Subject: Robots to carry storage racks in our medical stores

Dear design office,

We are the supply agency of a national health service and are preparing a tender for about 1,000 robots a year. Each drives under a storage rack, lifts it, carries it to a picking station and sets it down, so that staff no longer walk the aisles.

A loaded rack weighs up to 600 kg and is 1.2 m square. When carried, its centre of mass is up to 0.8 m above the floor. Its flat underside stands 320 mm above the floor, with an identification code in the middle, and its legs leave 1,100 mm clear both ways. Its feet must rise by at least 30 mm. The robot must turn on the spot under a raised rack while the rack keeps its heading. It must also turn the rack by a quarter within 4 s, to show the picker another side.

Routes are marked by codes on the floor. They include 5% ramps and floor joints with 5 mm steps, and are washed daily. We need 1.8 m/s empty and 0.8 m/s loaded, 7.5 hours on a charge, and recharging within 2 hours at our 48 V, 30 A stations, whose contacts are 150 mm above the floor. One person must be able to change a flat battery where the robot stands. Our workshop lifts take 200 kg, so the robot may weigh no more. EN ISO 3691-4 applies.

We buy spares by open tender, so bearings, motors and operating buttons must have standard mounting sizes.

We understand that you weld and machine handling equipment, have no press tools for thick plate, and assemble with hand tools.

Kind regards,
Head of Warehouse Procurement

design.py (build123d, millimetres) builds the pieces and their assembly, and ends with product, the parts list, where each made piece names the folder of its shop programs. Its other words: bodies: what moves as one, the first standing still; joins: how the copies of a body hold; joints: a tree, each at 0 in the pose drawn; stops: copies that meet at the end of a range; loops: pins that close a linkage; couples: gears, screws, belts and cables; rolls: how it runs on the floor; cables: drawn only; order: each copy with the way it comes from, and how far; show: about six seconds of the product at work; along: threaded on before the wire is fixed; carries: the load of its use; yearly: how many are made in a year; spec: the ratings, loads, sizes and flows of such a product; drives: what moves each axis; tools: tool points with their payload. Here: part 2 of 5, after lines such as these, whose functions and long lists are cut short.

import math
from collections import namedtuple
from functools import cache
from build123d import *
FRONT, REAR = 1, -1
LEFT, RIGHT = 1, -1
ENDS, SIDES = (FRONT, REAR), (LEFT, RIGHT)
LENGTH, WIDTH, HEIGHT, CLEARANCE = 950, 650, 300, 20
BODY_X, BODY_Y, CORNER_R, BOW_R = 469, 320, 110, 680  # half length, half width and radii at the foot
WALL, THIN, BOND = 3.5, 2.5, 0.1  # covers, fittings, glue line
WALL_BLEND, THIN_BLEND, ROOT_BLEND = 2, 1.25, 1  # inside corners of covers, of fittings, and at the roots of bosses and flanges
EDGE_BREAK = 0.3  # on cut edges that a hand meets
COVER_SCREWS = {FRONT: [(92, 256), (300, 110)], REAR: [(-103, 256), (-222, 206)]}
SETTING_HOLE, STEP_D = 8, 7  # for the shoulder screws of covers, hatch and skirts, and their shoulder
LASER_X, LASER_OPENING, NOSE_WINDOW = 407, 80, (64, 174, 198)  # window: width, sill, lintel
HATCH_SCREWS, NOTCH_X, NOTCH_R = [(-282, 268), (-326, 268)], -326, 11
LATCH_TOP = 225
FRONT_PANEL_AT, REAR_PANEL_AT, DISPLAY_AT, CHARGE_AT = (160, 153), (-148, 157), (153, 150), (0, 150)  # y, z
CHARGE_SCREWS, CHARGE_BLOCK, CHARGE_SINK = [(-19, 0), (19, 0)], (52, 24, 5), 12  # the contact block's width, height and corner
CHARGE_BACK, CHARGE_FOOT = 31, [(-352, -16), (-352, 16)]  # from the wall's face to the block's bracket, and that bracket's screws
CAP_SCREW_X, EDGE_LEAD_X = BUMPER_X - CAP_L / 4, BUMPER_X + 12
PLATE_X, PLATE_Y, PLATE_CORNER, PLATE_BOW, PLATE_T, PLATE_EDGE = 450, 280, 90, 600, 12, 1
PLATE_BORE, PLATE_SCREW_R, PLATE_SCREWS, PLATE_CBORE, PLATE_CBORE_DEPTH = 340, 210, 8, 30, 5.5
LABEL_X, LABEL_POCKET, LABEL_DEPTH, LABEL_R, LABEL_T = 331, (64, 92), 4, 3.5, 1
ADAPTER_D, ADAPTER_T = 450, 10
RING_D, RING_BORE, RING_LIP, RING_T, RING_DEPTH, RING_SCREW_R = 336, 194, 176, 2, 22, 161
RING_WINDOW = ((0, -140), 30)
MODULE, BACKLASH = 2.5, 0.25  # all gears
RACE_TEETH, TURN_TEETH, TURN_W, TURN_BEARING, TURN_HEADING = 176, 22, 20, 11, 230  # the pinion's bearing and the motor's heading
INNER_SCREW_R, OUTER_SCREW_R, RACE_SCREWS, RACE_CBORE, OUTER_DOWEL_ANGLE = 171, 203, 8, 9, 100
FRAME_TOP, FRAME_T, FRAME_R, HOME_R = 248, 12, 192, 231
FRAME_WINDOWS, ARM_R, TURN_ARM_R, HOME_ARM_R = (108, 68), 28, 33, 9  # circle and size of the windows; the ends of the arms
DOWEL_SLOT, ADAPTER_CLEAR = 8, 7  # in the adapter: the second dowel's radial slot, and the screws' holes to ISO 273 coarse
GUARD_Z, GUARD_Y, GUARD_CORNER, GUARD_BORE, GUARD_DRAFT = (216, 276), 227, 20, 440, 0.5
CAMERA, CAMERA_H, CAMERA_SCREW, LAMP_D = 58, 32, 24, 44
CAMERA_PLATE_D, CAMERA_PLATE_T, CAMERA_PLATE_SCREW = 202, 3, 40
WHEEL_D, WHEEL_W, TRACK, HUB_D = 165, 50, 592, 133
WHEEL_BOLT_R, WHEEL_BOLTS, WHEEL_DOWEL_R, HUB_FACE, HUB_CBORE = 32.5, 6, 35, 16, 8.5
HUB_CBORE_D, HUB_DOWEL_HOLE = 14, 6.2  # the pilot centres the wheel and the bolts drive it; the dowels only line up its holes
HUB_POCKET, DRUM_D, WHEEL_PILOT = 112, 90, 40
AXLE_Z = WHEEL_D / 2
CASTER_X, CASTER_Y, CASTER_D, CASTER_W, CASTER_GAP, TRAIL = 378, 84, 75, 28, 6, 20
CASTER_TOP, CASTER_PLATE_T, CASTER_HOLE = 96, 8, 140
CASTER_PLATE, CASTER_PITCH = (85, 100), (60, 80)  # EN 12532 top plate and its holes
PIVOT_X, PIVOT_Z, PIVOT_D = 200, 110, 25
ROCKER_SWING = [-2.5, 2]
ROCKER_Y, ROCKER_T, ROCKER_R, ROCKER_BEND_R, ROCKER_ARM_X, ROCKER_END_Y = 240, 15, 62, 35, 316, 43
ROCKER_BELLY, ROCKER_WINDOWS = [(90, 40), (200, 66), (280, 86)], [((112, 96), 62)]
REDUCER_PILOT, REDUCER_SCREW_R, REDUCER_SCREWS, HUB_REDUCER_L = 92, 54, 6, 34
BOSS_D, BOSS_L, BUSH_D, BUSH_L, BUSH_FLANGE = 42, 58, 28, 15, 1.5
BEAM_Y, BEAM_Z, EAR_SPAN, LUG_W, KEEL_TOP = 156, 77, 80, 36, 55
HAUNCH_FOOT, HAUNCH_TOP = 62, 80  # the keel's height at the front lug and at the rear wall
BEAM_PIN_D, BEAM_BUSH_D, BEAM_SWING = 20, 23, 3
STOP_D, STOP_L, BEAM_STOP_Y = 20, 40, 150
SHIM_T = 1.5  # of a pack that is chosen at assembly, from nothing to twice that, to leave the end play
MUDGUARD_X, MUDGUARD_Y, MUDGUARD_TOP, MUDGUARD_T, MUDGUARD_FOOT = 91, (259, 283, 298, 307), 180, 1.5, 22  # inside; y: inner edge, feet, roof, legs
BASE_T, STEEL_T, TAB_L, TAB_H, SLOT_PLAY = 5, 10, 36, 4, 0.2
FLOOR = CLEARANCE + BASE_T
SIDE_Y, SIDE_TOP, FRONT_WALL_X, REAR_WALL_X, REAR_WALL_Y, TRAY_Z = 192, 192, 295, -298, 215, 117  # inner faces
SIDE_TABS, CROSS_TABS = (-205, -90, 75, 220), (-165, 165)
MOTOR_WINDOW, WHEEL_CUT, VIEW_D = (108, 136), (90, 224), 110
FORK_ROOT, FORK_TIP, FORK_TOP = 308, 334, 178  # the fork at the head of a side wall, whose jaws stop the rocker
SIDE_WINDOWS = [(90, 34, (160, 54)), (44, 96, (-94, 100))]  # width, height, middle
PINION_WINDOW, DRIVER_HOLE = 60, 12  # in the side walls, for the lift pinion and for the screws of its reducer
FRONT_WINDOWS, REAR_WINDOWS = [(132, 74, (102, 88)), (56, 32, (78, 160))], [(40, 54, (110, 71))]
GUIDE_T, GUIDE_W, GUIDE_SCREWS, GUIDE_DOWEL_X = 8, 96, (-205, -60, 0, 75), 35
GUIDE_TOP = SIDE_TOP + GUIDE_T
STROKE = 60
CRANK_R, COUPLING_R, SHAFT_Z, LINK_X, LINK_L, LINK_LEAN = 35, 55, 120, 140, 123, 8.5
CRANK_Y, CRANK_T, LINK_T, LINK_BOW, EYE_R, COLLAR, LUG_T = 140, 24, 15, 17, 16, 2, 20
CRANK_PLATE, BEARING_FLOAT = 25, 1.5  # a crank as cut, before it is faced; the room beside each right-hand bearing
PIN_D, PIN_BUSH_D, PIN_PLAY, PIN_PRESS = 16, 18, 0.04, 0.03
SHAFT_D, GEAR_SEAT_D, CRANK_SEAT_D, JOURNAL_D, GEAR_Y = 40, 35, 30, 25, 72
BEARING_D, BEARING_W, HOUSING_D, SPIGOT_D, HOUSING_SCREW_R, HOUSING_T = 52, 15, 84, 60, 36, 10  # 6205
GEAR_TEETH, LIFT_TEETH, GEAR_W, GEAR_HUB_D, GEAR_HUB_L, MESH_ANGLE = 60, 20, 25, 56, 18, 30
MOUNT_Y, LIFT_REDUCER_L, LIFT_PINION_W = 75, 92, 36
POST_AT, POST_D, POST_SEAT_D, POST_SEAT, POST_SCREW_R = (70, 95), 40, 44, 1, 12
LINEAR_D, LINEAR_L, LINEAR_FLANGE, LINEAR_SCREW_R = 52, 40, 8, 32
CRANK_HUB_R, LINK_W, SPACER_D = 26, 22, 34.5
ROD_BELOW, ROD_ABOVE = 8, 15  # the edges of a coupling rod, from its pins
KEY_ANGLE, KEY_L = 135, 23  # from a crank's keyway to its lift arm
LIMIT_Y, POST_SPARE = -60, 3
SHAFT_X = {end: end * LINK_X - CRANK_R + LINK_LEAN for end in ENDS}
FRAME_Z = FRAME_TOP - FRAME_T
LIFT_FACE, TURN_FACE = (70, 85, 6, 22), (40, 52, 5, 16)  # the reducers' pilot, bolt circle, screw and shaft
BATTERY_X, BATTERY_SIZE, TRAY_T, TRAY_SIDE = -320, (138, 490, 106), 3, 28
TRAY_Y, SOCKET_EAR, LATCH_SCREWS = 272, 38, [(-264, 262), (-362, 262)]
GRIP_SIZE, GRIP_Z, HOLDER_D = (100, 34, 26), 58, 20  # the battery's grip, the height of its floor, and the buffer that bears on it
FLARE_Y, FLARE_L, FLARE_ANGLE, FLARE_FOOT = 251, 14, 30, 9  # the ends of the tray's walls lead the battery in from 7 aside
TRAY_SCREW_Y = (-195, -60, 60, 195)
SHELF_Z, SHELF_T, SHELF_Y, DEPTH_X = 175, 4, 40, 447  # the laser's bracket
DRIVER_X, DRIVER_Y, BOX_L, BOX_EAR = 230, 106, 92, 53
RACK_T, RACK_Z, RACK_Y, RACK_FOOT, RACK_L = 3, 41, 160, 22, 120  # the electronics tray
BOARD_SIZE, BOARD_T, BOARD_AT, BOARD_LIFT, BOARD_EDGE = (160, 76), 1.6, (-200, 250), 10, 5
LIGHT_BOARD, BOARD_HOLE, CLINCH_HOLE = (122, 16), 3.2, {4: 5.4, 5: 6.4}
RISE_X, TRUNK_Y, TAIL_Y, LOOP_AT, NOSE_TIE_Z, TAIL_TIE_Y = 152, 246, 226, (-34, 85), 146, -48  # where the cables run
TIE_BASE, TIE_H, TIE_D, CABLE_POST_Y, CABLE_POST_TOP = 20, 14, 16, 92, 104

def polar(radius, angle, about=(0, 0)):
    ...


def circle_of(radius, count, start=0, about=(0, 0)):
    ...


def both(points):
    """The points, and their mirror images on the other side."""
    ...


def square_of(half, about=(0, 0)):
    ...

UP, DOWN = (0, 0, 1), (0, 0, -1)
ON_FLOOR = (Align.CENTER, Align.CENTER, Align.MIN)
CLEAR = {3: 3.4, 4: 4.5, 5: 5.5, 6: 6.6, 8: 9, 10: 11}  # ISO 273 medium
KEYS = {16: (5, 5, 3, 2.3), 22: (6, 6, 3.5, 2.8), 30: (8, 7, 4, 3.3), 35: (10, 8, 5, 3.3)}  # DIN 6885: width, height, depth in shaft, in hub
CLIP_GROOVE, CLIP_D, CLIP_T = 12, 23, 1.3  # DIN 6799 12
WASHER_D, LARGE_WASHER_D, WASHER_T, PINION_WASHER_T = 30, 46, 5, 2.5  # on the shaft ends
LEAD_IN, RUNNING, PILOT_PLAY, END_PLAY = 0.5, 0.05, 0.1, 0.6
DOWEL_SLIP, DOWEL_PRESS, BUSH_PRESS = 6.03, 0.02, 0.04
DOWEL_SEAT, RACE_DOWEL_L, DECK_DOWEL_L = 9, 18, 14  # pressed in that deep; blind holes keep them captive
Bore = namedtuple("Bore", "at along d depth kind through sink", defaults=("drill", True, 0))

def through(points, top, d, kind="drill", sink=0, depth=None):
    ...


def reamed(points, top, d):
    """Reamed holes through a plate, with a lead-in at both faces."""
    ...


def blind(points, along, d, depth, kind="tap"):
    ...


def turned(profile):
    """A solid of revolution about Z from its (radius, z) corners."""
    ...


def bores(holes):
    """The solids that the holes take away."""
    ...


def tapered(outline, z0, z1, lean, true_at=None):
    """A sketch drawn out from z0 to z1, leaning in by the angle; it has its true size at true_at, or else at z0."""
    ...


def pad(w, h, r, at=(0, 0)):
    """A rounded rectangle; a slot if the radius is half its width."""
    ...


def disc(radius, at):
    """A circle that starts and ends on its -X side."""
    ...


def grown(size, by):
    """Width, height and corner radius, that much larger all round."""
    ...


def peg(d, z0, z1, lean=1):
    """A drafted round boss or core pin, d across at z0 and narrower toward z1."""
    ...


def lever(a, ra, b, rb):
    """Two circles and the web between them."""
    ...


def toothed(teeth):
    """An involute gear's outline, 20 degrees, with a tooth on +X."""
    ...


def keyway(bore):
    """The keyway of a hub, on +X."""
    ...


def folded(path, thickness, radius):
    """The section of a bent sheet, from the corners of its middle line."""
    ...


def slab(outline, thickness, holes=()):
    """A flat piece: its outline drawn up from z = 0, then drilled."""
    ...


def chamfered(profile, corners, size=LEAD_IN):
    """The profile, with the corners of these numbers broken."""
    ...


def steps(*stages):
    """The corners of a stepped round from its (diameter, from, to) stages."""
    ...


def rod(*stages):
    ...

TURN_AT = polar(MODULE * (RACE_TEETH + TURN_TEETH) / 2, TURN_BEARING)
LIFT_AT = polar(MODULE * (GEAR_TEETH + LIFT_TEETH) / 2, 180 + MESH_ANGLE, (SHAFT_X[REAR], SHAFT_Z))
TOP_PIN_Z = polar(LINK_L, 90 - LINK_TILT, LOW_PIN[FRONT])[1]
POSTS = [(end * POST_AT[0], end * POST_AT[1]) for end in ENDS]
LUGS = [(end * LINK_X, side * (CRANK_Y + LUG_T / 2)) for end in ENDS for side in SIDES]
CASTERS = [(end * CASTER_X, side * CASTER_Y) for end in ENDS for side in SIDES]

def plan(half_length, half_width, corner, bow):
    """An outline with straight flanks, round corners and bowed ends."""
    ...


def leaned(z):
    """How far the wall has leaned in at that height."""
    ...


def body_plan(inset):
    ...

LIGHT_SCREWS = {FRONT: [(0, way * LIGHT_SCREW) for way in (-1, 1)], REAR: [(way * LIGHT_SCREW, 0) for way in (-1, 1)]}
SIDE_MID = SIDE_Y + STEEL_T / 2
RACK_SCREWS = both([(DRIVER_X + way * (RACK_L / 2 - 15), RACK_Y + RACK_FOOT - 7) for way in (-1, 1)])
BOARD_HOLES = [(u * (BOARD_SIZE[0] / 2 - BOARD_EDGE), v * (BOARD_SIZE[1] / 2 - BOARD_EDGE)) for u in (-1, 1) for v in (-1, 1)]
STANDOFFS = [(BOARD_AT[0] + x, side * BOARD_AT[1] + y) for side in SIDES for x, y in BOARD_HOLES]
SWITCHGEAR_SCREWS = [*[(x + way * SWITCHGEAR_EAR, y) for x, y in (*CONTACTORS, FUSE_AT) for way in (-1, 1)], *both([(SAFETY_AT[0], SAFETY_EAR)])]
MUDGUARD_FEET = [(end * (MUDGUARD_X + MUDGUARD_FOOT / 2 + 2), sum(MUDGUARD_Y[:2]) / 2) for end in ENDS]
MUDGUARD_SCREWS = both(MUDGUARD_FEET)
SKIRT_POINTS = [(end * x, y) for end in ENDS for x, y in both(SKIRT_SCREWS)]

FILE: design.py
BASE_THREADS = {5: SKIRT_POINTS + RACK_SCREWS, 4: SWITCHGEAR_SCREWS + MUDGUARD_SCREWS, 3: STANDOFFS}
BASE_HOLES = [Bore((x, y, 0), UP, d, BASE_T, "tap", True, d + 2 * EDGE_BREAK) for d, places in BASE_THREADS.items() for x, y in places]


def tabs(places, z, way=-1):
    """Tongues on a plate's edge, for the slots of the plate that it is welded to."""
    with BuildSketch() as tongues:
        with Locations([(x, z + way * TAB_H / 2) for x in places]):
            Rectangle(TAB_L, TAB_H)
    return tongues.sketch


BASE_OPENINGS = [(CASTERS, CASTER_HOLE), ([(0, 0)], VIEW_D)]


def base_outline():
    long, wide = TAB_L + 2 * SLOT_PLAY, STEEL_T + 2 * SLOT_PLAY
    with BuildSketch() as outline:
        add(body_plan(WALL + 1))
        add([pad(2 * WHEEL_CUT[0], 2 * (BODY_Y - WHEEL_CUT[1]), 8, (0, side * BODY_Y)) for side in SIDES], mode=Mode.SUBTRACT)
        add([pad(20, 2 * (WALL + 12), 4, (end * CAP_SCREW_X, side * BODY_Y)) for end in ENDS for side in SIDES], mode=Mode.SUBTRACT)
        for places, d in BASE_OPENINGS:
            with Locations(places):
                Circle(d / 2, mode=Mode.SUBTRACT)
        with Locations(both([(x, SIDE_MID) for x in SIDE_TABS]) + [(-CASTER_X, 0), (LIFT_AT[0], MOUNT_Y + STEEL_T / 2)]):
            Rectangle(long, wide, mode=Mode.SUBTRACT)
        with Locations([(x, y) for x in (FRONT_WALL_X + STEEL_T / 2, REAR_WALL_X - STEEL_T / 2) for y in CROSS_TABS]):
            Rectangle(wide, long, mode=Mode.SUBTRACT)
        with Locations((RISE_X - TIE_H - BASE_T / 2, CABLE_POST_Y)):
            Rectangle(BASE_T + 2 * SLOT_PLAY, TIE_BASE + 2 * SLOT_PLAY, mode=Mode.SUBTRACT)
    return outline.sketch


def make_base_plate():
    """The edges of its underside, which the covers leave open, are broken."""
    with BuildPart() as plate:
        extrude(base_outline(), amount=BASE_T, dir=UP)
        chamfer(plate.edges().group_by(Axis.Z)[0], EDGE_BREAK)
        add(bores(BASE_HOLES), mode=Mode.SUBTRACT)
    return plate.part


HOUSING_SCREWS = [at for end in ENDS for at in circle_of(HOUSING_SCREW_R, 4, 45, (SHAFT_X[end], SHAFT_Z))]
LIFT_SCREWS = circle_of(LIFT_FACE[1] / 2, 4, 45, LIFT_AT)
EDGE_DOWN = (0, -1, 0)
SIDE_HOLES = [
    *through(HOUSING_SCREWS, STEEL_T, 6, "tap"),
    *reamed([(PIVOT_X, PIVOT_Z)], STEEL_T, PIVOT_D),
    *blind([(x, SIDE_TOP, STEEL_T / 2) for x in GUIDE_SCREWS], EDGE_DOWN, 5, 11),
    *blind([(GUIDE_DOWEL_X, SIDE_TOP, STEEL_T / 2)], EDGE_DOWN, 5 - DOWEL_PRESS, DOWEL_SEAT, "ream"),
]


def rocked(x, z, angle):
    """Where a point of a rocker lies when it has swung by the angle."""
    return polar(math.dist((x, z), (PIVOT_X, PIVOT_Z)), math.degrees(math.atan2(z - PIVOT_Z, x - PIVOT_X)) - angle, (PIVOT_X, PIVOT_Z))


def side_plate(stock=0):
    """x is the product's x, y its z. The jaws of its fork lie flat on the rocker's arm at either end of the swing."""
    step = BATTERY_X + BATTERY_SIZE[0] / 2 + 9
    lower = [rocked(x, ROCKER_BELLY[-1][1], ROCKER_SWING[1]) for x in (FORK_TIP, FORK_ROOT)]
    upper = [rocked(x, AXLE_Z + ROCKER_R, ROCKER_SWING[0]) for x in (FORK_ROOT, FORK_TIP)]
    with BuildSketch() as outline:
        Polygon((REAR_WALL_X, FLOOR), (lower[0][0], FLOOR), *lower, *upper, (upper[1][0], FORK_TOP), (SHAFT_X[FRONT] + HOUSING_D / 2, SIDE_TOP), (step, SIDE_TOP), (step, TRAY_Z), (REAR_WALL_X, TRAY_Z), align=None)
        fillet([outline.vertices().sort_by_distance(root)[0] for root in (lower[1], upper[0])], 4)
        add(tabs(SIDE_TABS, FLOOR))
        add(pad(MOTOR_WINDOW[0], 2 * MOTOR_WINDOW[1], 10), mode=Mode.SUBTRACT)
        add([pad(w, h, 12, at) for w, h, at in SIDE_WINDOWS], mode=Mode.SUBTRACT)
        for places, d in (([LIFT_AT], PINION_WINDOW), (LIFT_SCREWS, DRIVER_HOLE)):
            with Locations(places):
                Circle(d / 2, mode=Mode.SUBTRACT)
        for end in ENDS:
            with Locations((SHAFT_X[end], SHAFT_Z)):
                Circle((SPIGOT_D - stock) / 2, mode=Mode.SUBTRACT)
                Rectangle(GEAR_SEAT_D + 2, HEIGHT, align=(Align.CENTER, Align.MIN), mode=Mode.SUBTRACT)
    return slab(outline.sketch, STEEL_T, SIDE_HOLES)


def make_side_wall():
    return side_plate()


SHELF_SCREWS = [(side * (SHELF_Y - 15), SHELF_Z - 22) for side in SIDES]
FRONT_WALL_HOLES = [*through(SHELF_SCREWS, STEEL_T, 5, "tap"), *blind([(side * COVER_SCREWS[FRONT][1][1], GUIDE_TOP, STEEL_T / 2) for side in SIDES], EDGE_DOWN, 5, 11)]


def make_front_wall():
    """x is the product's y, y its z."""
    half = [(SIDE_Y, FLOOR), (SIDE_Y, FORK_TOP - 4), (COVER_SCREWS[FRONT][1][1] + 14, GUIDE_TOP)]
    with BuildSketch() as outline:
        Polygon(*half, *[(-y, z) for y, z in half[::-1]], align=None)
        add(tabs(CROSS_TABS, FLOOR))
        add([pad(w, h, 12, (side * y, z)) for w, h, (y, z) in FRONT_WINDOWS for side in SIDES], mode=Mode.SUBTRACT)
    return slab(outline.sketch, STEEL_T, FRONT_WALL_HOLES)


BEAM_STOP_Z = CASTER_TOP - STOP_D / 2 - BEAM_STOP_Y * math.sin(math.radians(BEAM_SWING))
REAR_WALL_HOLES = [*through([(side * BEAM_STOP_Y, BEAM_STOP_Z) for side in SIDES], STEEL_T, 10, "tap"), *blind([(y, TRAY_Z, STEEL_T / 2) for y in TRAY_SCREW_Y], EDGE_DOWN, 5, 11)]


def make_rear_wall():
    with BuildSketch() as outline:
        with Locations((0, FLOOR)):
            Rectangle(2 * REAR_WALL_Y, TRAY_Z - FLOOR, align=(Align.CENTER, Align.MIN))
        add(tabs(CROSS_TABS, FLOOR))
        add([pad(w, h, 12, (side * y, z)) for w, h, (y, z) in REAR_WINDOWS for side in SIDES], mode=Mode.SUBTRACT)
    return slab(outline.sketch, STEEL_T, REAR_WALL_HOLES)


LUG_FACE = EAR_SPAN / 2 + BUSH_FLANGE + SHIM_T + END_PLAY / 2  # from the beam's middle to each lug


def make_keel():
    """Its haunch props the front lug against the rear wall, below the beam's pin."""
    tail, shoulder, head = -CASTER_X - LUG_FACE - STEEL_T - 6, -CASTER_X + LUG_FACE + STEEL_T, REAR_WALL_X - STEEL_T
    with BuildSketch() as outline:
        Polygon((tail, FLOOR), (head, FLOOR), (head, HAUNCH_TOP), (shoulder, HAUNCH_FOOT), (shoulder, KEEL_TOP), (tail, KEEL_TOP), align=None)
        add(tabs([-CASTER_X], FLOOR))
    return slab(outline.sketch, STEEL_T)


BEAM_LUG_HOLES = [Bore((LUG_W / 2, BEAM_Z, STEEL_T / 2), (-1, 0, 0), 5, (LUG_W - BEAM_PIN_D) / 2 + 1, "tap"), *reamed([(0, BEAM_Z)], STEEL_T, BEAM_PIN_D)]


def make_beam_lug():
    with BuildSketch() as outline:
        with Locations((0, BEAM_Z)):
            Circle(LUG_W / 2)
            Rectangle(LUG_W, BEAM_Z - FLOOR, align=(Align.CENTER, Align.MAX))
        Rectangle(STEEL_T + 2 * SLOT_PLAY, 2 * KEEL_TOP, mode=Mode.SUBTRACT)
    return slab(outline.sketch, STEEL_T, BEAM_LUG_HOLES)


MOUNT_HOLES = through(LIFT_SCREWS, STEEL_T, CLEAR[LIFT_FACE[2]])


def motor_plate(stock=0):
    reach = LIFT_AT[0] - REAR_WALL_X
    with BuildSketch() as outline:
        Polygon((REAR_WALL_X, FLOOR), (LIFT_AT[0] + reach, FLOOR), (LIFT_AT[0] + reach, TRAY_Z - 5), (REAR_WALL_X, TRAY_Z - 5), align=None)
        add(tabs([LIFT_AT[0]], FLOOR))
        with Locations(LIFT_AT):
            Circle((LIFT_FACE[0] - stock) / 2, mode=Mode.SUBTRACT)
            Rectangle(LIFT_FACE[3] + 8, HEIGHT, align=(Align.CENTER, Align.MIN), mode=Mode.SUBTRACT)  # the reducer's shaft drops in here
    return slab(outline.sketch, STEEL_T, MOUNT_HOLES)


def make_motor_mount():
    return motor_plate()


def make_cable_post():
    """Holds the fixed end of the turn motor's two leads."""
    with BuildSketch() as outline:
        with Locations((CABLE_POST_Y, FLOOR)):
            Rectangle(TIE_BASE + 6, CABLE_POST_TOP - FLOOR, align=(Align.CENTER, Align.MIN))
            Rectangle(TIE_BASE, TAB_H, align=(Align.CENTER, Align.MAX))
    return slab(outline.sketch, BASE_T)


# ======================================================================== suspension and wheels
REDUCER_SCREWS_AT = circle_of(REDUCER_SCREW_R, REDUCER_SCREWS, 0)
BOSS_Y = SIDE_Y + STEEL_T + BUSH_FLANGE
PIVOT_HALF = BOSS_Y + BOSS_L + BUSH_FLANGE + SHIM_T + END_PLAY / 2


def rocker_holes(side):
    return [Bore((x, side * (ROCKER_Y + ROCKER_T), AXLE_Z + z), (0, -side, 0), CLEAR[6], ROCKER_T) for x, z in REDUCER_SCREWS_AT]


def rocker_path(side):
    middle, arm = side * (ROCKER_Y + ROCKER_T / 2), ROCKER_ARM_X + ROCKER_T / 2
    return [(-ROCKER_R, middle), (arm, middle), (arm, side * ROCKER_END_Y)]


def rocker(side):
    """A plate that runs forward from the axle past the pivot, and turns inward to the caster."""
    top, (tail, *corners) = AXLE_Z + ROCKER_R, rocker_path(side)
    with BuildPart() as plate:
        extrude(folded([(2 * tail[0], tail[1]), *corners], ROCKER_T, ROCKER_BEND_R), amount=HEIGHT, dir=UP)
        with BuildSketch(Plane.XZ):
            Polygon((0, top), (0, AXLE_Z - ROCKER_R), *ROCKER_BELLY, (BODY_X, ROCKER_BELLY[-1][1]), (BODY_X, top), align=None)
            with Locations((0, AXLE_Z)):
                Circle(ROCKER_R)
            for at, d in (((0, AXLE_Z), REDUCER_PILOT + SLOT_PLAY), ((PIVOT_X, PIVOT_Z), BOSS_D + SLOT_PLAY), *ROCKER_WINDOWS):
                with Locations(at):
                    Circle(d / 2, mode=Mode.SUBTRACT)
        extrude(amount=WIDTH, both=True, mode=Mode.INTERSECT)
        add(bores(rocker_holes(side)), mode=Mode.SUBTRACT)
    return plate.part


def make_left_rocker():
    return rocker(LEFT)


def make_right_rocker():
    with BuildPart() as plate:
        add(make_left_rocker())
        mirror(about=Plane.XZ, mode=Mode.REPLACE)
    return plate.part


BOSS_PROFILE = chamfered([(BUSH_D / 2, 0), *steps((BOSS_D, 0, BOSS_L)), (BUSH_D / 2, BOSS_L)], range(4))


def make_rocker_boss():
    return turned(BOSS_PROFILE)


SHELF_X = ROCKER_ARM_X + ROCKER_T


def caster_screws(about=(0, 0)):
    return [(about[0] + u * CASTER_PITCH[0] / 2, about[1] + v * CASTER_PITCH[1] / 2) for u in (-1, 1) for v in (-1, 1)]


def caster_holes(about):
    return through(caster_screws(about), STEEL_T, 8, "tap")


def caster_shelf(side):
    nose, inner, wide = CASTER_X + CASTER_PLATE[0] / 2, CASTER_Y - CASTER_PLATE[1] / 2 - 2, CASTER_Y + CASTER_PLATE[1] / 2 + 2
    with BuildSketch() as outline:
        Polygon(*[(x, side * y) for x, y in ((SHELF_X, inner), (nose, inner), (nose, wide), (SHELF_X + 12, SIDE_Y - 6), (SHELF_X, SIDE_Y - 6))][::side], align=None)
        fillet(outline.vertices().group_by(Axis.X)[-1], 6)
    return slab(outline.sketch, STEEL_T, caster_holes((CASTER_X, side * CASTER_Y)))


def make_left_shelf():
    return caster_shelf(LEFT)


def make_right_shelf():
    return caster_shelf(RIGHT)


BEAM_HOLES = [hole for side in SIDES for hole in caster_holes((0, side * CASTER_Y))]


def make_rear_beam():
    with BuildSketch() as outline:
        RectangleRounded(EAR_SPAN + 6, 2 * BEAM_Y, 5)
    return slab(outline.sketch, STEEL_T, BEAM_HOLES)


EAR_HOLES = reamed([(0, BEAM_Z)], STEEL_T, BEAM_BUSH_D)


def make_beam_ear():
    with BuildSketch() as outline:
        with Locations((0, BEAM_Z)):
            Circle(LUG_W / 2 + 1)
            Rectangle(LUG_W + 2, HEIGHT, align=(Align.CENTER, Align.MIN))
        with Locations((0, CASTER_TOP)):
            Rectangle(WIDTH, HEIGHT, align=(Align.CENTER, Align.MIN), mode=Mode.SUBTRACT)
    return slab(outline.sketch, STEEL_T, EAR_HOLES)


def end_taps(half_length):
    return [Bore((0, 0, way * half_length), (0, 0, -way), 10, 20, "tap", False) for way in (1, -1)]


PIVOT_PROFILE = chamfered([(0, -PIVOT_HALF), *steps((PIVOT_D - PIN_PLAY, -PIVOT_HALF, PIVOT_HALF)), (0, PIVOT_HALF)], (1, 2), 1)


def make_pivot_shaft():
    with BuildPart() as shaft:
        add(turned(PIVOT_PROFILE))
        add(bores(end_taps(PIVOT_HALF)), mode=Mode.SUBTRACT)
    return shaft.part


BEAM_GRIP, LOCK_D = 2 * (LUG_FACE + STEEL_T), BEAM_PIN_D - 2
LOCK_GROOVES = [(z - 3, z + 3) for z in (STEEL_T / 2, BEAM_GRIP - STEEL_T / 2)]  # for the lugs' set screws
BEAM_PIN = chamfered([(0, -4), *steps((BEAM_PIN_D + 5, -4, 0), (BEAM_PIN_D - PIN_PLAY, 0, BEAM_GRIP + 2)), (0, BEAM_GRIP + 2)], (1, 4), 0.8)


def make_beam_pin():
    with BuildPart() as pin:
        add(turned(BEAM_PIN))
        add([turned(steps((LOCK_D, low, high), (BEAM_PIN_D, high, low))) for low, high in LOCK_GROOVES], mode=Mode.SUBTRACT)
    return pin.part


WHEEL_BOLTS_AT, WHEEL_DOWELS_AT = circle_of(WHEEL_BOLT_R, WHEEL_BOLTS, 90), circle_of(WHEEL_DOWEL_R, 2)
HUB_PROFILE = chamfered([(0, 0), (HUB_D / 2, 0), (HUB_D / 2, -WHEEL_W), *steps((HUB_POCKET, -WHEEL_W, -HUB_FACE), (WHEEL_PILOT + RUNNING, -HUB_FACE, 4 - HUB_FACE)), (0, 4 - HUB_FACE)], (3, 5))


def make_wheel_hub():
    """z = 0 is the outer face."""
    with BuildPart() as hub:
        add(turned(HUB_PROFILE))
        with Locations(WHEEL_BOLTS_AT):
            CounterBoreHole(CLEAR[8] / 2, HUB_CBORE_D / 2, HUB_CBORE, HUB_FACE)
        with Locations(WHEEL_DOWELS_AT):
            Hole(HUB_DOWEL_HOLE / 2, HUB_FACE)
    return hub.part


def make_tyre():
    with BuildPart() as tyre:
        with BuildSketch(Plane.XZ) as section:
            with Locations((HUB_D / 2, 0)):
                Rectangle((WHEEL_D - HUB_D) / 2, WHEEL_W, align=(Align.MIN, Align.MAX))
            fillet(section.vertices().group_by(Axis.X)[-1], 4)
        revolve(axis=Axis.Z)
    return tyre.part


BEARING_Y = SIDE_Y + 1
SHAFT_HALF = BEARING_Y + BEARING_W - 0.5
SHAFT_STAGES = [(GEAR_SEAT_D - 0.02, GEAR_Y, CRANK_Y), (CRANK_SEAT_D - 0.02, CRANK_Y, CRANK_Y + CRANK_T - 0.5), (JOURNAL_D + 0.01, CRANK_Y + CRANK_T - 0.5, SHAFT_HALF)]  # g6, g6, k5
SHAFT_END = chamfered([(SHAFT_D / 2, 0), (SHAFT_D / 2, GEAR_Y), *steps(*SHAFT_STAGES), (0, SHAFT_HALF)], (1, 3, 5, 7))
CRANK_KEYS = [(CRANK_SEAT_D, way * (CRANK_Y + CRANK_T / 2), KEY_L + KEYS[CRANK_SEAT_D][0]) for way in (1, -1)]  # shaft diameter, middle, length of the keyseat
GEAR_KEY = (GEAR_SEAT_D, -GEAR_Y - (GEAR_HUB_L + GEAR_W) / 2, 40)


def crank_shaft(keys):
    with BuildPart() as shaft:
        add(turned([*[(r, -z) for r, z in SHAFT_END[:0:-1]], *SHAFT_END[1:]]))
        add(bores(end_taps(SHAFT_HALF)), mode=Mode.SUBTRACT)
        for d, z, length in keys:
            width, height, depth, _ = KEYS[d]
            with BuildSketch(Plane.YZ.offset(d / 2 - depth)):
                with Locations((0, z)):
                    SlotOverall(length, width, rotation=90)
            extrude(amount=height, mode=Mode.SUBTRACT)
    return shaft.part


def make_front_shaft():
    return crank_shaft(CRANK_KEYS)


def make_rear_shaft():
    return crank_shaft([*CRANK_KEYS, GEAR_KEY])


SPACER_L = BEARING_Y - CRANK_Y - CRANK_T
SPACER_PROFILE = chamfered([((JOURNAL_D + 0.2) / 2, 0), *steps((SPACER_D, 0, SPACER_L)), ((JOURNAL_D + 0.2) / 2, SPACER_L)], range(4), 0.3)


def make_shaft_spacer():
    return turned(SPACER_PROFILE)


HOUSING_NECK = SIDE_Y + STEEL_T - BEARING_Y
HOUSING_HOLES = through(circle_of(HOUSING_SCREW_R, 4, 45), HOUSING_T, CLEAR[6])


def housing_profile(seat, room):
    """For a bearing seat of that diameter, whose shoulder stands that far off the bearing."""
    shoulder = BEARING_W - HOUSING_NECK + room
    return chamfered([(seat / 2, -HOUSING_NECK), *steps((SPIGOT_D - PIN_PLAY, -HOUSING_NECK, 0), (HOUSING_D, 0, HOUSING_T), (BEARING_D - 6, HOUSING_T, shoulder)), (seat / 2, shoulder)], (0, 1, 3, 4))


FIXED_PROFILE, FLOATING_PROFILE = housing_profile(BEARING_D - 0.02, 0), housing_profile(BEARING_D + 0.02, BEARING_FLOAT)  # N7 and G7


def flanged_housing(profile):
    """z = 0 bears on the side wall."""
    with BuildPart() as housing:
        add(turned(profile))
        add(bores(HOUSING_HOLES), mode=Mode.SUBTRACT)
    return housing.part


def make_bearing_housing():
    """On the left: its bearing places the shaft."""
    return flanged_housing(FIXED_PROFILE)


def make_floating_housing():
    """On the right: its bearing slides to suit the chassis' width."""
    return flanged_housing(FLOATING_PROFILE)


CRANK_PINS = [polar(CRANK_R, KEY_ANGLE), polar(COUPLING_R, KEY_ANGLE + 90)]


def crank_outline():
    with BuildSketch() as outline:
        for pin in CRANK_PINS:
            add(lever((0, 0), CRANK_HUB_R, pin, EYE_R))
        fillet(outline.vertices().sort_by_distance(polar(CRANK_HUB_R, KEY_ANGLE + 45))[0], 8)
    return outline.sketch


def make_bell_crank():
    with BuildPart() as crank:
        extrude(crank_outline(), amount=CRANK_T)
        with Locations((0, 0, CRANK_T)):
            Hole(CRANK_SEAT_D / 2)
            with Locations(CRANK_PINS):
                Hole(PIN_D / 2)
        chamfer([e for e in crank.edges() if e.is_closed], LEAD_IN)
        extrude(keyway(CRANK_SEAT_D), amount=CRANK_T, mode=Mode.SUBTRACT)
    return crank.part


def pin_profile(grip, head):
    """A pin that runs up from its head at z = 0, with a groove for its clip beyond the grip."""
    land = grip + CLIP_T + 0.05
    profile = [(0, head[0][1]), *steps(*head, (PIN_D - PIN_PLAY, 0, grip), (CLIP_GROOVE, grip, land), (PIN_D - PIN_PLAY, land, land + 3)), (0, land + 3)]
    return chamfered(profile, (1, len(profile) - 2), 0.8)


LINK_GRIP, CRANK_GRIP = LUG_T + COLLAR + LINK_T + END_PLAY, LINK_T + END_PLAY
CRANK_PIN = pin_profile(CRANK_GRIP, [(PIN_D + PIN_PRESS, 1 - COLLAR - CRANK_T, -COLLAR), (PIN_D + 5, -COLLAR, 0)])
LINK_PIN = pin_profile(LINK_GRIP, [(PIN_D + 5, -3, 0)])


def make_crank_pin():
    return turned(CRANK_PIN)


def make_link_pin():
    return turned(LINK_PIN)


ROD_L = SHAFT_X[FRONT] - SHAFT_X[REAR]
LINK_HOLES, ROD_HOLES = (reamed([(0, 0), (length, 0)], LINK_T, PIN_BUSH_D) for length in (LINK_L, ROD_L))


def make_lift_link():
    """Bowed, to pass the crank shaft."""
    with BuildSketch() as outline:
        SlotArc(Edge.make_three_point_arc((0, 0), (LINK_L / 2, -LINK_BOW), (LINK_L, 0)), LINK_W)
        with Locations((0, 0), (LINK_L, 0)):
            Circle(EYE_R)
        fillet([v for v in outline.vertices() if 0 < v.X < LINK_L and min(abs(math.dist((v.X, v.Y), (x, 0)) - EYE_R) for x in (0, LINK_L)) < 0.01 and v.Y < EYE_R / 2 and not math.isclose(v.Y, 0, abs_tol=0.01)], 8)
    return slab(outline.sketch, LINK_T, LINK_HOLES)


def make_coupling_rod():
    """Keeps the shafts in step; its lower edge is the lift's hard stop at both ends."""
    with BuildSketch() as outline:
        with Locations((0, -ROD_BELOW)):
            Rectangle(ROD_L, ROD_BELOW + ROD_ABOVE, align=Align.MIN)
        with Locations((0, 0), (ROD_L, 0)):
            Circle(EYE_R)
        fillet([v for v in outline.vertices() if abs(v.Y) > 1], 8)
    return slab(outline.sketch, LINK_T, ROD_HOLES)


def gear_blank(teeth, width, bore, hub=()):
    """The turned section of a gear whose teeth stand from z = 0 to its width."""
    profile = [(bore / 2, hub[0][1] if hub else 0), *steps(*hub, (MODULE * (teeth + 2), 0, width)), (bore / 2, width)]
    return chamfered(profile, (0, len(profile) - 1))


def gear(teeth, width, bore, hub=(), holes=()):
    with BuildPart() as wheel:
        extrude(toothed(teeth), amount=width, dir=UP)
        if hub:
            add(rod(*hub))
        low = hub[0][1] if hub else 0
        add(turned([(0, low), (bore / 2 + LEAD_IN, low), *steps((bore, low + LEAD_IN, width - LEAD_IN)), (bore / 2 + LEAD_IN, width), (0, width)]), mode=Mode.SUBTRACT)
        extrude(keyway(bore), amount=HEIGHT, both=True, mode=Mode.SUBTRACT)
        if holes:
            add(bores(holes), mode=Mode.SUBTRACT)
    return wheel.part


GEAR_HUB = [(GEAR_HUB_D, -GEAR_HUB_L, 0)]

GEAR_HOLES = [Bore((-GEAR_HUB_D / 2, 0, -GEAR_HUB_L / 2), (1, 0, 0), 6, (GEAR_HUB_D - GEAR_SEAT_D) / 2 + 1, "tap"), *through(circle_of(GEAR_HUB_D / 2 + 20, 6), GEAR_W, 25)]


def make_lift_gear():
    return gear(GEAR_TEETH, GEAR_W, GEAR_SEAT_D, GEAR_HUB, GEAR_HOLES)


def make_lift_pinion():
    return gear(LIFT_TEETH, LIFT_PINION_W, LIFT_FACE[3])


def make_turn_pinion():
    return gear(TURN_TEETH, TURN_W, TURN_FACE[3])


GUIDE_POINTS, GUIDE_DOWELS = both([(x, SIDE_MID) for x in GUIDE_SCREWS]), both([(GUIDE_DOWEL_X, SIDE_MID)])
LINEAR_SCREWS = [at for post in POSTS for at in circle_of(LINEAR_SCREW_R, 4, 45, post)]
LIMIT_SCREWS = [(-POST_AT[0] + way * 8, LIMIT_Y + 15) for way in (-1, 1)]
GUIDE_HOLES = [
    *through(GUIDE_POINTS, GUIDE_T, CLEAR[5]),
    *blind([(x, y, 0) for x, y in GUIDE_DOWELS], UP, 5.03, DECK_DOWEL_L - DOWEL_SEAT + 0.2, "ream"),
    *through(square_of(CAMERA_SCREW), GUIDE_T, CLEAR[3]),
    *through(LINEAR_SCREWS, GUIDE_T, 6, "tap"),
    *through(both([COVER_SCREWS[FRONT][0], *COVER_SCREWS[REAR]]), GUIDE_T, 5, "tap"),
    *through(LIMIT_SCREWS, GUIDE_T, 4, "tap"),
]


def make_guide_deck():
    """Bridges the side walls: it carries the linear bearings, the floor camera and the covers."""
    edge = 12
    head, tail = COVER_SCREWS[FRONT][0][0] + edge, COVER_SCREWS[REAR][1][0] - edge
    with BuildSketch() as outline:
        Rectangle(GUIDE_W, 2 * SIDE_MID)
        add([lever((0, 0), GUIDE_W / 2 - 2, post, LINEAR_SCREW_R + 10) for post in POSTS])
        add(pad(GUIDE_W / 2, GUIDE_W / 2, edge, (-POST_AT[0] + 6, LIMIT_Y + 6)))
        for side in SIDES:
            add(pad(head - tail, 3 * edge - 2, 6, ((head + tail) / 2, side * (SIDE_MID + 5))))
            add([pad(2 * edge, y - SIDE_MID + 2 * edge - 6, 6, (x, side * (y + SIDE_MID + 6) / 2)) for x, y in (COVER_SCREWS[end][0] for end in ENDS)])
        fillet([v for v in outline.vertices() if math.isclose(abs(v.X), GUIDE_W / 2) and CRANK_Y < abs(v.Y) < SIDE_Y], 20)
        with Locations(POSTS):
            Circle((LINEAR_D + SLOT_PLAY) / 2, mode=Mode.SUBTRACT)
    return slab(outline.sketch, GUIDE_T, GUIDE_HOLES)


POST_TOP, POST_FOOT = FRAME_Z + POST_SEAT, GUIDE_TOP + LINEAR_FLANGE - LINEAR_L - STROKE - POST_SPARE
POST_L, POST_ANGLE = POST_TOP - POST_FOOT, math.degrees(math.atan2(POST_AT[1], POST_AT[0]))
POST_SCREWS = [at for post in POSTS for at in circle_of(POST_SCREW_R, 4, POST_ANGLE + 45, post)]
POST_PROFILE = chamfered([(0, -POST_L), *steps((POST_D - PIN_PLAY, -POST_L, 0)), (0, 0)], (1, 2), 0.8)
POST_HOLES = [Bore((0, 0, -POST_L), UP, 10, 20, "tap", False), *blind([(x, y, 0) for x, y in circle_of(POST_SCREW_R, 4, POST_ANGLE + 45)], DOWN, 8, 17)]


def make_guide_post():
    """z = 0 bears on the lift frame. It has no spigot: it finds its place in its bearing, and its four screws are tightened last."""
    with BuildPart() as post:
        add(turned(POST_PROFILE))
        add(bores(POST_HOLES), mode=Mode.SUBTRACT)
    return post.part


ARM_REACH = math.hypot(*LUGS[0]) + ARM_R
ARM_ANGLES = [math.degrees(math.atan2(y, x)) for x, y in LUGS]


def at_arm_ends(z, out, d, depth, kind, right_through):
    """Holes that point inward at the ends of the frame's four arms, and begin that far outside them."""
    return [Bore((*polar(ARM_REACH + out, angle), z), (*polar(-1, angle), 0), d, depth, kind, right_through) for angle in ARM_ANGLES]


INNER_SCREWS, OUTER_SCREWS = (circle_of(r, RACE_SCREWS, 180 / RACE_SCREWS) for r in (INNER_SCREW_R, OUTER_SCREW_R))
INNER_DOWELS, OUTER_DOWELS = circle_of(INNER_SCREW_R + 4, 2, 90), circle_of(OUTER_SCREW_R, 2, OUTER_DOWEL_ANGLE)
TURN_SCREWS = circle_of(TURN_FACE[1] / 2, 4, TURN_HEADING + 45, TURN_AT)
CAMERA_PLATE_SCREWS = both([(0, CAMERA_PLATE_SCREW)])
FRAME_HOLES = [
    *through(INNER_SCREWS, FRAME_T, 8, "tap"),
    *blind([(x, y, FRAME_T) for x, y in INNER_DOWELS], DOWN, 6 - DOWEL_PRESS, DOWEL_SEAT, "ream"),
    *at_arm_ends(FRAME_T / 2, 0, 4, 11, "tap", False),
    *through(POST_SCREWS, FRAME_T, CLEAR[8]),
    *through(TURN_SCREWS, FRAME_T, CLEAR[TURN_FACE[2]]),
    *through(CAMERA_PLATE_SCREWS, FRAME_T, 4, "tap"),
    *through([(-HOME_R, 0)], FRAME_T, 8.2),
]


def frame_arm(end, radius):
    return lever((0.65 * end[0], 0.65 * end[1]), radius + 22, end, radius)


def frame_outline(stock=0):
    with BuildSketch() as outline:
        Circle(FRAME_R)
        add([*[frame_arm(lug, ARM_R) for lug in LUGS], frame_arm(TURN_AT, TURN_ARM_R), frame_arm((-HOME_R, 0), HOME_ARM_R)])
        add(pad(CAMERA + 4, CAMERA + 4, 5), mode=Mode.SUBTRACT)
        with Locations([polar(FRAME_WINDOWS[0], POST_ANGLE + 45 * k) for k in range(8) if k % 4]):
            Circle(FRAME_WINDOWS[1] / 2, mode=Mode.SUBTRACT)
        with Locations(TURN_AT):
            Circle((TURN_FACE[0] - stock) / 2, mode=Mode.SUBTRACT)
    return outline.sketch


def make_lift_frame():
    """Its top and the seats of the posts are faced after welding."""
    with BuildPart() as frame:
        add(slab(frame_outline(), FRAME_T, FRAME_HOLES))
        with Locations(POSTS):
            Cylinder(POST_SEAT_D / 2, POST_SEAT, align=ON_FLOOR, mode=Mode.SUBTRACT)
    return frame.part


FRAME_LUG_HOLES = reamed([(0, 0)], LUG_T, PIN_D)


def make_frame_lug():
    with BuildSketch() as outline:
        add(lever((0, 0), EYE_R + 1, (0, 2 * EYE_R), 23))
        with Locations((0, FRAME_Z - TOP_PIN_Z)):
            Rectangle(WIDTH, HEIGHT, align=(Align.CENTER, Align.MIN), mode=Mode.SUBTRACT)
    return slab(outline.sketch, LUG_T, FRAME_LUG_HOLES)


# ======================================================================== turntable
PLATE_SCREWS_AT, RING_SCREWS = circle_of(PLATE_SCREW_R, PLATE_SCREWS), circle_of(RING_SCREW_R, 4)
ADAPTER_HOLES = [*through(PLATE_SCREWS_AT, ADAPTER_T, 8, "tap"), *through(OUTER_SCREWS, ADAPTER_T, ADAPTER_CLEAR, sink=13.5), *through(OUTER_DOWELS[:1], ADAPTER_T, DOWEL_SLIP, "ream")]


def adapter_outline():
    with BuildSketch() as outline:
        Circle(ADAPTER_D / 2)
        add(pad(24, 14, 3, (-HOME_R + 6, 0)))  # the flag for the home sensor
        Circle(PLATE_BORE / 2, mode=Mode.SUBTRACT)
    return outline.sketch


def dowel_slot():
    with BuildSketch() as outline:
        with Locations(OUTER_DOWELS[1]):
            SlotOverall(DOWEL_SLOT, DOWEL_SLIP, rotation=OUTER_DOWEL_ANGLE)
    return outline.sketch


def make_turntable_adapter():
    """Its underside is faced. One dowel places it; the other, in a slot, clocks it."""
    with BuildPart() as adapter:
        add(slab(adapter_outline(), ADAPTER_T, ADAPTER_HOLES))
        extrude(dowel_slot(), amount=ADAPTER_T, mode=Mode.SUBTRACT)
    return adapter.part


GUARD_SCREW_Z = FRAME_TOP - FRAME_T / 2
GUARD_HOLES = at_arm_ends(GUARD_SCREW_Z, THIN + 0.2, CLEAR[4], THIN + 0.5, "drill", True)


def guard_block(out, top):
    """The room of the gear guard, or that much more: it passes the pinion and the home switch, and fits the frame's arms."""
    with BuildSketch() as outline:
        add(disc(ARM_REACH + 0.05 + out, (0, 0)))
        Rectangle(LENGTH, 2 * (GUARD_Y + out), mode=Mode.INTERSECT)
        fillet([v for v in outline.vertices() if abs(v.Y) > 1], GUARD_CORNER + out)
        add([frame_arm(TURN_AT, TURN_ARM_R + 0.6 + out), Location((-HOME_R, 0), 180) * disc(HOME_ARM_R + 2 + out, (0, 0))])
        fillet([v for v in outline.vertices() if math.isclose(math.hypot(v.X, v.Y), ARM_REACH + 0.05 + out) and 1 < abs(v.Y) < GUARD_Y / 2], 8 - out)
    with BuildPart() as block:
        add(tapered(outline.sketch, GUARD_Z[0], top, GUARD_DRAFT, GUARD_SCREW_Z))
        fillet(block.edges().group_by(Axis.Z)[-1], THIN_BLEND + out)
    return block.part


def guard_hollow():
    """Its inside, and the lid's openings for the ring, the pinion's washer and the home switch."""
    lid = GUARD_Z[1] - THIN
    with BuildSketch() as opening:
        Circle(GUARD_BORE / 2)
        add(pad(33, 13, 6.5, (10 - HOME_R, 0)))
    return [guard_block(0, lid), tapered(opening.sketch, lid, GUARD_Z[1], 1), Pos(TURN_AT) * peg(WASHER_D, lid, GUARD_Z[1])]


def guard_moulding():
    with BuildPart() as guard:
        add(guard_block(THIN, GUARD_Z[1]))
        add(guard_hollow(), mode=Mode.SUBTRACT)
    return guard.part


def make_gear_guard():
    """Rides on the lift frame round the ring's teeth, and closes the gap over the shrouds when the plate is up."""
    with BuildPart() as guard:
        add(guard_moulding())
        add(bores(GUARD_HOLES), mode=Mode.SUBTRACT)
    return guard.part


def plate_outline():
    with BuildSketch() as outline:
        add(plan(PLATE_X, PLATE_Y, PLATE_CORNER, PLATE_BOW))
        Circle(PLATE_BORE / 2, mode=Mode.SUBTRACT)
    return outline.sketch


def make_top_plate():
    with BuildPart() as plate:
        extrude(plate_outline(), amount=PLATE_T)
        chamfer(plate.edges().group_by(Axis.Z)[-1], PLATE_EDGE)
        chamfer(plate.edges().group_by(Axis.Z)[0], EDGE_BREAK)
        with Locations([(x, y, PLATE_T) for x, y in PLATE_SCREWS_AT]):
            CounterBoreHole(CLEAR[8] / 2, PLATE_CBORE / 2, PLATE_CBORE_DEPTH)
        with BuildSketch(Plane.XY.offset(PLATE_T)):
            add(pad(*LABEL_POCKET, LABEL_R, (LABEL_X, 0)))
        extrude(amount=-LABEL_DEPTH, mode=Mode.SUBTRACT)
        mouths = [wire for wire in plate.faces().sort_by(Axis.Z)[-1].inner_wires() if wire.length < math.pi * PLATE_BORE]
        chamfer([e for wire in mouths for e in wire.edges()], EDGE_BREAK)
    return plate.part


def make_label_plate():
    return slab(pad(*grown((*LABEL_POCKET, LABEL_R), -2)), LABEL_T)


RING_HOLES = [hole for points, d in ((RING_SCREWS, CLEAR[4]), ([RING_WINDOW[0]], RING_WINDOW[1])) for hole in through(points, RING_DEPTH + RING_T, d, depth=RING_T)]
RING_PATH = [(RING_LIP / 2, RING_T / 2), (RING_BORE / 2 + RING_T / 2, RING_T / 2), (RING_BORE / 2 + RING_T / 2, RING_DEPTH + RING_T / 2), (RING_D / 2, RING_DEPTH + RING_T / 2)]


def make_centre_ring():
    """The floor of the well: it stands still on the inner race and lines the camera's opening."""
    with BuildPart() as ring:
        with BuildSketch(Plane.XZ):
            add(folded(RING_PATH, RING_T, RING_T))
        revolve(axis=Axis.Z)
        add(bores(RING_HOLES), mode=Mode.SUBTRACT)
        circles = ring.edges().filter_by(GeomType.CIRCLE).filter_by(lambda e: e.is_closed)
        brim = [e for e in circles.group_by(Axis.Z)[-1] if 2 * round(e.radius) in (RING_D, RING_WINDOW[1])]
        chamfer([*brim, *[e for e in circles if math.isclose(2 * e.radius, RING_LIP)]], EDGE_BREAK)
    return ring.part


def make_camera_plate():
    with BuildSketch() as outline:
        Circle(CAMERA_PLATE_D / 2)
        for places, d in (([(0, 0)], LAMP_D + 1), (square_of(CAMERA_SCREW), CLEAR[3]), (CAMERA_PLATE_SCREWS, CLEAR[4])):
            with Locations(places):
                Circle(d / 2, mode=Mode.SUBTRACT)
    return slab(outline.sketch, CAMERA_PLATE_T)


def channel(plane, path, thickness, start, end, holes):
    """A sheet bent along parallel lines: its section on the plane, drawn out from start to end, and pierced."""
    with BuildPart() as sheet:
        with BuildSketch(plane.offset(start)):
            add(folded(path, thickness, thickness))
        extrude(amount=end - start, dir=plane.z_dir)
        add(bores(holes), mode=Mode.SUBTRACT)
    return sheet.part


TRAY_TOP, BATTERY_END = TRAY_Z + TRAY_T, BATTERY_SIZE[1] / 2
TRAY_SCREWS = [(REAR_WALL_X - STEEL_T / 2, y) for y in TRAY_SCREW_Y]
SOCKET_SCREWS = [(BATTERY_X + way * SOCKET_EAR, -BATTERY_END - 12) for way in (-1, 1)]
TRAY_PATH = [(BATTERY_X + way * (BATTERY_SIZE[0] / 2 + 1 + TRAY_T / 2), TRAY_Z + z) for way in (-1, 1) for z in (TRAY_T / 2, TRAY_SIDE)[::way]]
TRAY_HOLES = [*through(TRAY_SCREWS + CHARGE_FOOT, TRAY_TOP, CLEAR[5], depth=TRAY_T), *through(SOCKET_SCREWS, TRAY_TOP, CLINCH_HOLE[4], depth=TRAY_T), *through(LATCH_SCREWS, TRAY_TOP, CLINCH_HOLE[5], depth=TRAY_T)]
TRAY_FLAT, TRAY_WALL_END = BATTERY_SIZE[0] / 2 + 1 - TRAY_T, FLARE_Y - 2 * TRAY_T  # half the floor between the bends, and where these end


def make_battery_tray():
    with BuildPart() as tray:
        add(channel(Plane.XZ, TRAY_PATH, TRAY_T, -TRAY_Y, TRAY_Y, TRAY_HOLES))
        with Locations([(BATTERY_X + way * (TRAY_FLAT + TRAY_SIDE / 2), TRAY_WALL_END, TRAY_Z) for way in (-1, 1)]):
            Box(TRAY_SIDE, TRAY_Y, TRAY_SIDE, align=(Align.CENTER, Align.MIN, Align.MIN), mode=Mode.SUBTRACT)
        with BuildSketch(Plane.XY.offset(TRAY_Z + FLARE_FOOT)):
            for way, (x, _) in zip((-1, 1), (TRAY_PATH[0], TRAY_PATH[-1])):
                add(folded([(x, TRAY_WALL_END), (x, FLARE_Y), polar(FLARE_L, 90 - way * FLARE_ANGLE, (x, FLARE_Y))], TRAY_T, TRAY_T))
        extrude(amount=TRAY_SIDE - FLARE_FOOT, dir=UP)
    return tray.part


CHARGE_X = -BODY_X + leaned(CHARGE_AT[1]) + CHARGE_BACK
CHARGE_PATH = [(CHARGE_FOOT[0][0] + 10, TRAY_Z - SHELF_T / 2), (CHARGE_X + SHELF_T / 2, TRAY_Z - SHELF_T / 2), (CHARGE_X + SHELF_T / 2, CHARGE_AT[1] + 17)]
CHARGE_TAPS = through(CHARGE_FOOT, TRAY_Z, 5, "tap", depth=SHELF_T)


def make_charge_bracket():
    """Leads the push of the charging station into the battery tray."""
    holes = [Bore((CHARGE_X, y, CHARGE_AT[1]), (1, 0, 0), d, SHELF_T) for y, d in ((0, 20), *[(y, CLEAR[3]) for y, _ in CHARGE_SCREWS])]
    return channel(Plane.XZ, CHARGE_PATH, SHELF_T, -CHARGE_BLOCK[0] / 2 - 2, CHARGE_BLOCK[0] / 2 + 2, holes + CHARGE_TAPS)


MUDGUARD_PATH = [(end * x, z + MUDGUARD_T / 2) for end in (REAR, FRONT) for x, z in [(MUDGUARD_X + MUDGUARD_T / 2, MUDGUARD_TOP), (MUDGUARD_X + MUDGUARD_T / 2, FLOOR), (MUDGUARD_X + MUDGUARD_FOOT, FLOOR)][::end]]


def make_mudguard():
    """Closes a drive wheel's bay toward the boards and the harness."""
    inner, foot, roof, leg = MUDGUARD_Y
    edge = [(foot, 0), (foot, FLOOR + 5), (leg, FLOOR + 5), (leg, MUDGUARD_TOP - 25), (roof, MUDGUARD_TOP - 10), (roof, HEIGHT)]
    with BuildPart() as guard:
        add(channel(Plane.XZ, MUDGUARD_PATH, MUDGUARD_T, -leg, -inner, through(MUDGUARD_FEET, FLOOR + MUDGUARD_T, CLEAR[4], depth=MUDGUARD_T)))
        with BuildSketch(Plane.YZ):
            Polygon((0, 0), *edge, (0, HEIGHT), align=None)
        extrude(amount=LENGTH, both=True, mode=Mode.INTERSECT)
    return guard.part


LATCH_BACK, LATCH_LOW, LATCH_HIGH = BATTERY_END + TRAY_T / 2, TRAY_TOP + TRAY_T / 2, LATCH_TOP - TRAY_T / 2
LATCH_PATH = [(TRAY_Y, LATCH_LOW), (LATCH_BACK, LATCH_LOW), (LATCH_BACK, LATCH_HIGH), (HATCH_SCREWS[0][1] + 9, LATCH_HIGH)]
HOLDER_AT = (BATTERY_X + 12, BATTERY_END, TRAY_TOP + GRIP_Z + HOLDER_D / 2 - 0.04)
LATCH_TAPS = through(HATCH_SCREWS, LATCH_TOP, 5, "tap", depth=TRAY_T)
LATCH_HOLES = [Bore(HOLDER_AT, (0, 1, 0), CLEAR[6], TRAY_T), *through(LATCH_SCREWS, TRAY_TOP + TRAY_T, CLEAR[5], depth=TRAY_T), *LATCH_TAPS]


def make_battery_latch():
    """Holds the battery on its socket and, by a buffer in its grip, down on the tray; carries the hatch."""
    low, high = LATCH_LOW + 20, LATCH_HIGH - 20
    (front, _), (rear, _) = LATCH_SCREWS
    (head, _), (tail, _) = HATCH_SCREWS
    with BuildPart() as latch:
        add(channel(Plane.YZ, LATCH_PATH, TRAY_T, rear - 8, front + 8, LATCH_HOLES))
        with BuildSketch(Plane.XZ):
            Polygon((rear - 8, 0), (front + 8, 0), (front + 8, low), (head + 9, high), (head + 9, HEIGHT), (tail - 9, HEIGHT), (tail - 9, high), (rear - 8, low), align=None)
        extrude(amount=-WIDTH, mode=Mode.INTERSECT)
    return latch.part


BOXES = [(DRIVER_X, k * DRIVER_Y) for k in (-1, 0, 1)]
BOX_SCREWS = [(x + way * BOX_EAR, y) for x, y in BOXES for way in (-1, 1)]
RACK_PATH = [(side * y, z) for side in (RIGHT, LEFT) for y, z in [(RACK_Y, RACK_Z - RACK_T / 2), (RACK_Y, FLOOR + RACK_T / 2), (RACK_Y + RACK_FOOT, FLOOR + RACK_T / 2)][::side]]
RACK_HOLES = [*through(RACK_SCREWS, FLOOR + RACK_T, CLEAR[5], depth=RACK_T), *through(BOX_SCREWS, RACK_Z, CLINCH_HOLE[4], depth=RACK_T)]


def make_electronics_tray():
    return channel(Plane.YZ, RACK_PATH, RACK_T, DRIVER_X - RACK_L / 2 - 3, DRIVER_X + RACK_L / 2 + 3, RACK_HOLES)


LASER_SCREWS, DEPTH_SCREWS = both([(LASER_X, 20)]), both([(DEPTH_X, 20)])
SHELF_BACK = FRONT_WALL_X + STEEL_T
LASER_BRACKET_PATH = [(SHELF_BACK + SHELF_T / 2, SHELF_Z - 32), (SHELF_BACK + SHELF_T / 2, SHELF_Z - SHELF_T / 2), (DEPTH_X + 7, SHELF_Z - SHELF_T / 2)]
LASER_BRACKET_HOLES = [*[Bore((SHELF_BACK + SHELF_T, y, z), (-1, 0, 0), CLEAR[5], SHELF_T) for y, z in SHELF_SCREWS], *through(LASER_SCREWS + DEPTH_SCREWS, SHELF_Z, CLEAR[3], depth=SHELF_T)]


def make_laser_bracket():
    return channel(Plane.XZ, LASER_BRACKET_PATH, SHELF_T, 2 - SHELF_Y, SHELF_Y - 2, LASER_BRACKET_HOLES)


LIMIT_Z = [POST_FOOT - 4 + lift for lift in (0, STROKE)]
LIMIT_PATH = [(LIMIT_Y, LIMIT_Z[0] - 12), (LIMIT_Y, SIDE_TOP - RACK_T / 2), (LIMIT_Y + 23, SIDE_TOP - RACK_T / 2)]
LIMIT_HOLES = [*through(LIMIT_SCREWS, SIDE_TOP, CLEAR[4], depth=RACK_T), *[Bore((-POST_AT[0], LIMIT_Y + RACK_T / 2, z), (0, -1, 0), 8.2, RACK_T) for z in LIMIT_Z]]


def make_limit_bracket():
    return channel(Plane.YZ, LIMIT_PATH, RACK_T, -POST_AT[0] - 15, -POST_AT[0] + 15, LIMIT_HOLES)


def board(size, holes):
    with BuildPart() as bare:
        with BuildSketch():
            Rectangle(*size)
            with Locations(holes):
                Circle(BOARD_HOLE / 2, mode=Mode.SUBTRACT)
        extrude(amount=BOARD_T)
    return bare.part


def make_power_board():
    return board(BOARD_SIZE, BOARD_HOLES)


def make_control_board():
    return board(BOARD_SIZE, BOARD_HOLES)


def make_light_board():
    return board(LIGHT_BOARD, LIGHT_SCREWS[REAR])


# ======================================================================== standard parts
CAP_HEAD = {3: (5.5, 2.5), 4: (7, 3), 5: (8.5, 4), 6: (10, 5), 8: (13, 6), 10: (16, 8)}  # ISO 4762: head, key
BUTTON_HEAD = {3: (5.7, 1.65, 2), 4: (7.6, 2.2, 2.5), 5: (9.5, 2.75, 3), 6: (10.5, 3.3, 4), 8: (14, 4.4, 5)}  # ISO 7380: head, height, key
SUNK_HEAD = {6: (13.44, 4), 8: (17.92, 5)}  # ISO 10642: head, key
PAN_HEAD = {2.9: (5.5, 2.4), 3.5: (6.6, 2.9), 4.2: (8, 3.5)}  # ISO 7049: head, height


def socket_screw(d, length, head, key, socket):
    with BuildPart() as screw:
        add(turned([(0, -length), (d / 2 - 0.1 * d, -length), (d / 2, 0.1 * d - length), *head, (0, head[-1][1])]))
        with BuildSketch(Plane.XY.offset(head[-1][1])):
            RegularPolygon(key / 2, 6, major_radius=False)
        extrude(amount=-socket, mode=Mode.SUBTRACT)
    return screw.part


@cache
def cap_screw(d, length):
    head, key = CAP_HEAD[d]
    return socket_screw(d, length, [(d / 2, 0), (head / 2, 0), (head / 2, 0.9 * d), (head / 2 - 0.1 * d, d)], key, 0.55 * d)


@cache
def button_screw(d, length):
    head, high, key = BUTTON_HEAD[d]
    return socket_screw(d, length, [(d / 2, 0), (head / 2, 0), (head / 2, 0.15 * high), (0.42 * head, 0.55 * high), (0.6 * key, high)], key, 0.6 * high)


@cache
def sunk_screw(d, length):
    head, key = SUNK_HEAD[d]
    return socket_screw(d, length, [(d / 2, (d - head) / 2), (head / 2, 0)], key, 0.4 * d)


def shoulder_screw():
    """DIN 923 M5: its shoulder seats on the metal, so the head holds the plastic without crushing it."""
    return socket_screw(5, THIN + 5, [(2.5, -THIN), (STEP_D / 2, -THIN), (STEP_D / 2, 0), (5.5, 0), (5.5, 2.2), (5, 2.7)], 3, 2)


def thumb_screw():
    """DIN 464 M5 x 8."""
    return rod((5, -8, 0), (10, 0, 7.5), (20, 7.5, 11.5))


def set_screw(d, length):
    return socket_screw(d, length, [(d / 2, 0)], d / 2, 0.4 * d)


@cache
def tapping_screw(d, length):
    head, high = PAN_HEAD[d]
    with BuildPart() as screw:
        add(turned([(0, -length), (0.1 * d, -length), (d / 2, 0.8 * d - length), (d / 2, 0), (head / 2, 0), (head / 2, 0.55 * high), (head / 3, high), (0, high)]))
        with BuildSketch(Plane.XY.offset(high)):
            for angle in (0, 90):
                Rectangle(head / 2, 0.7, rotation=angle)
        extrude(amount=-high / 2, mode=Mode.SUBTRACT)
    return screw.part


def sleeve(bore, *stages):
    """A stepped round with a plain bore."""
    return turned([(bore / 2, stages[0][1]), *steps(*stages), (bore / 2, stages[-1][2])])
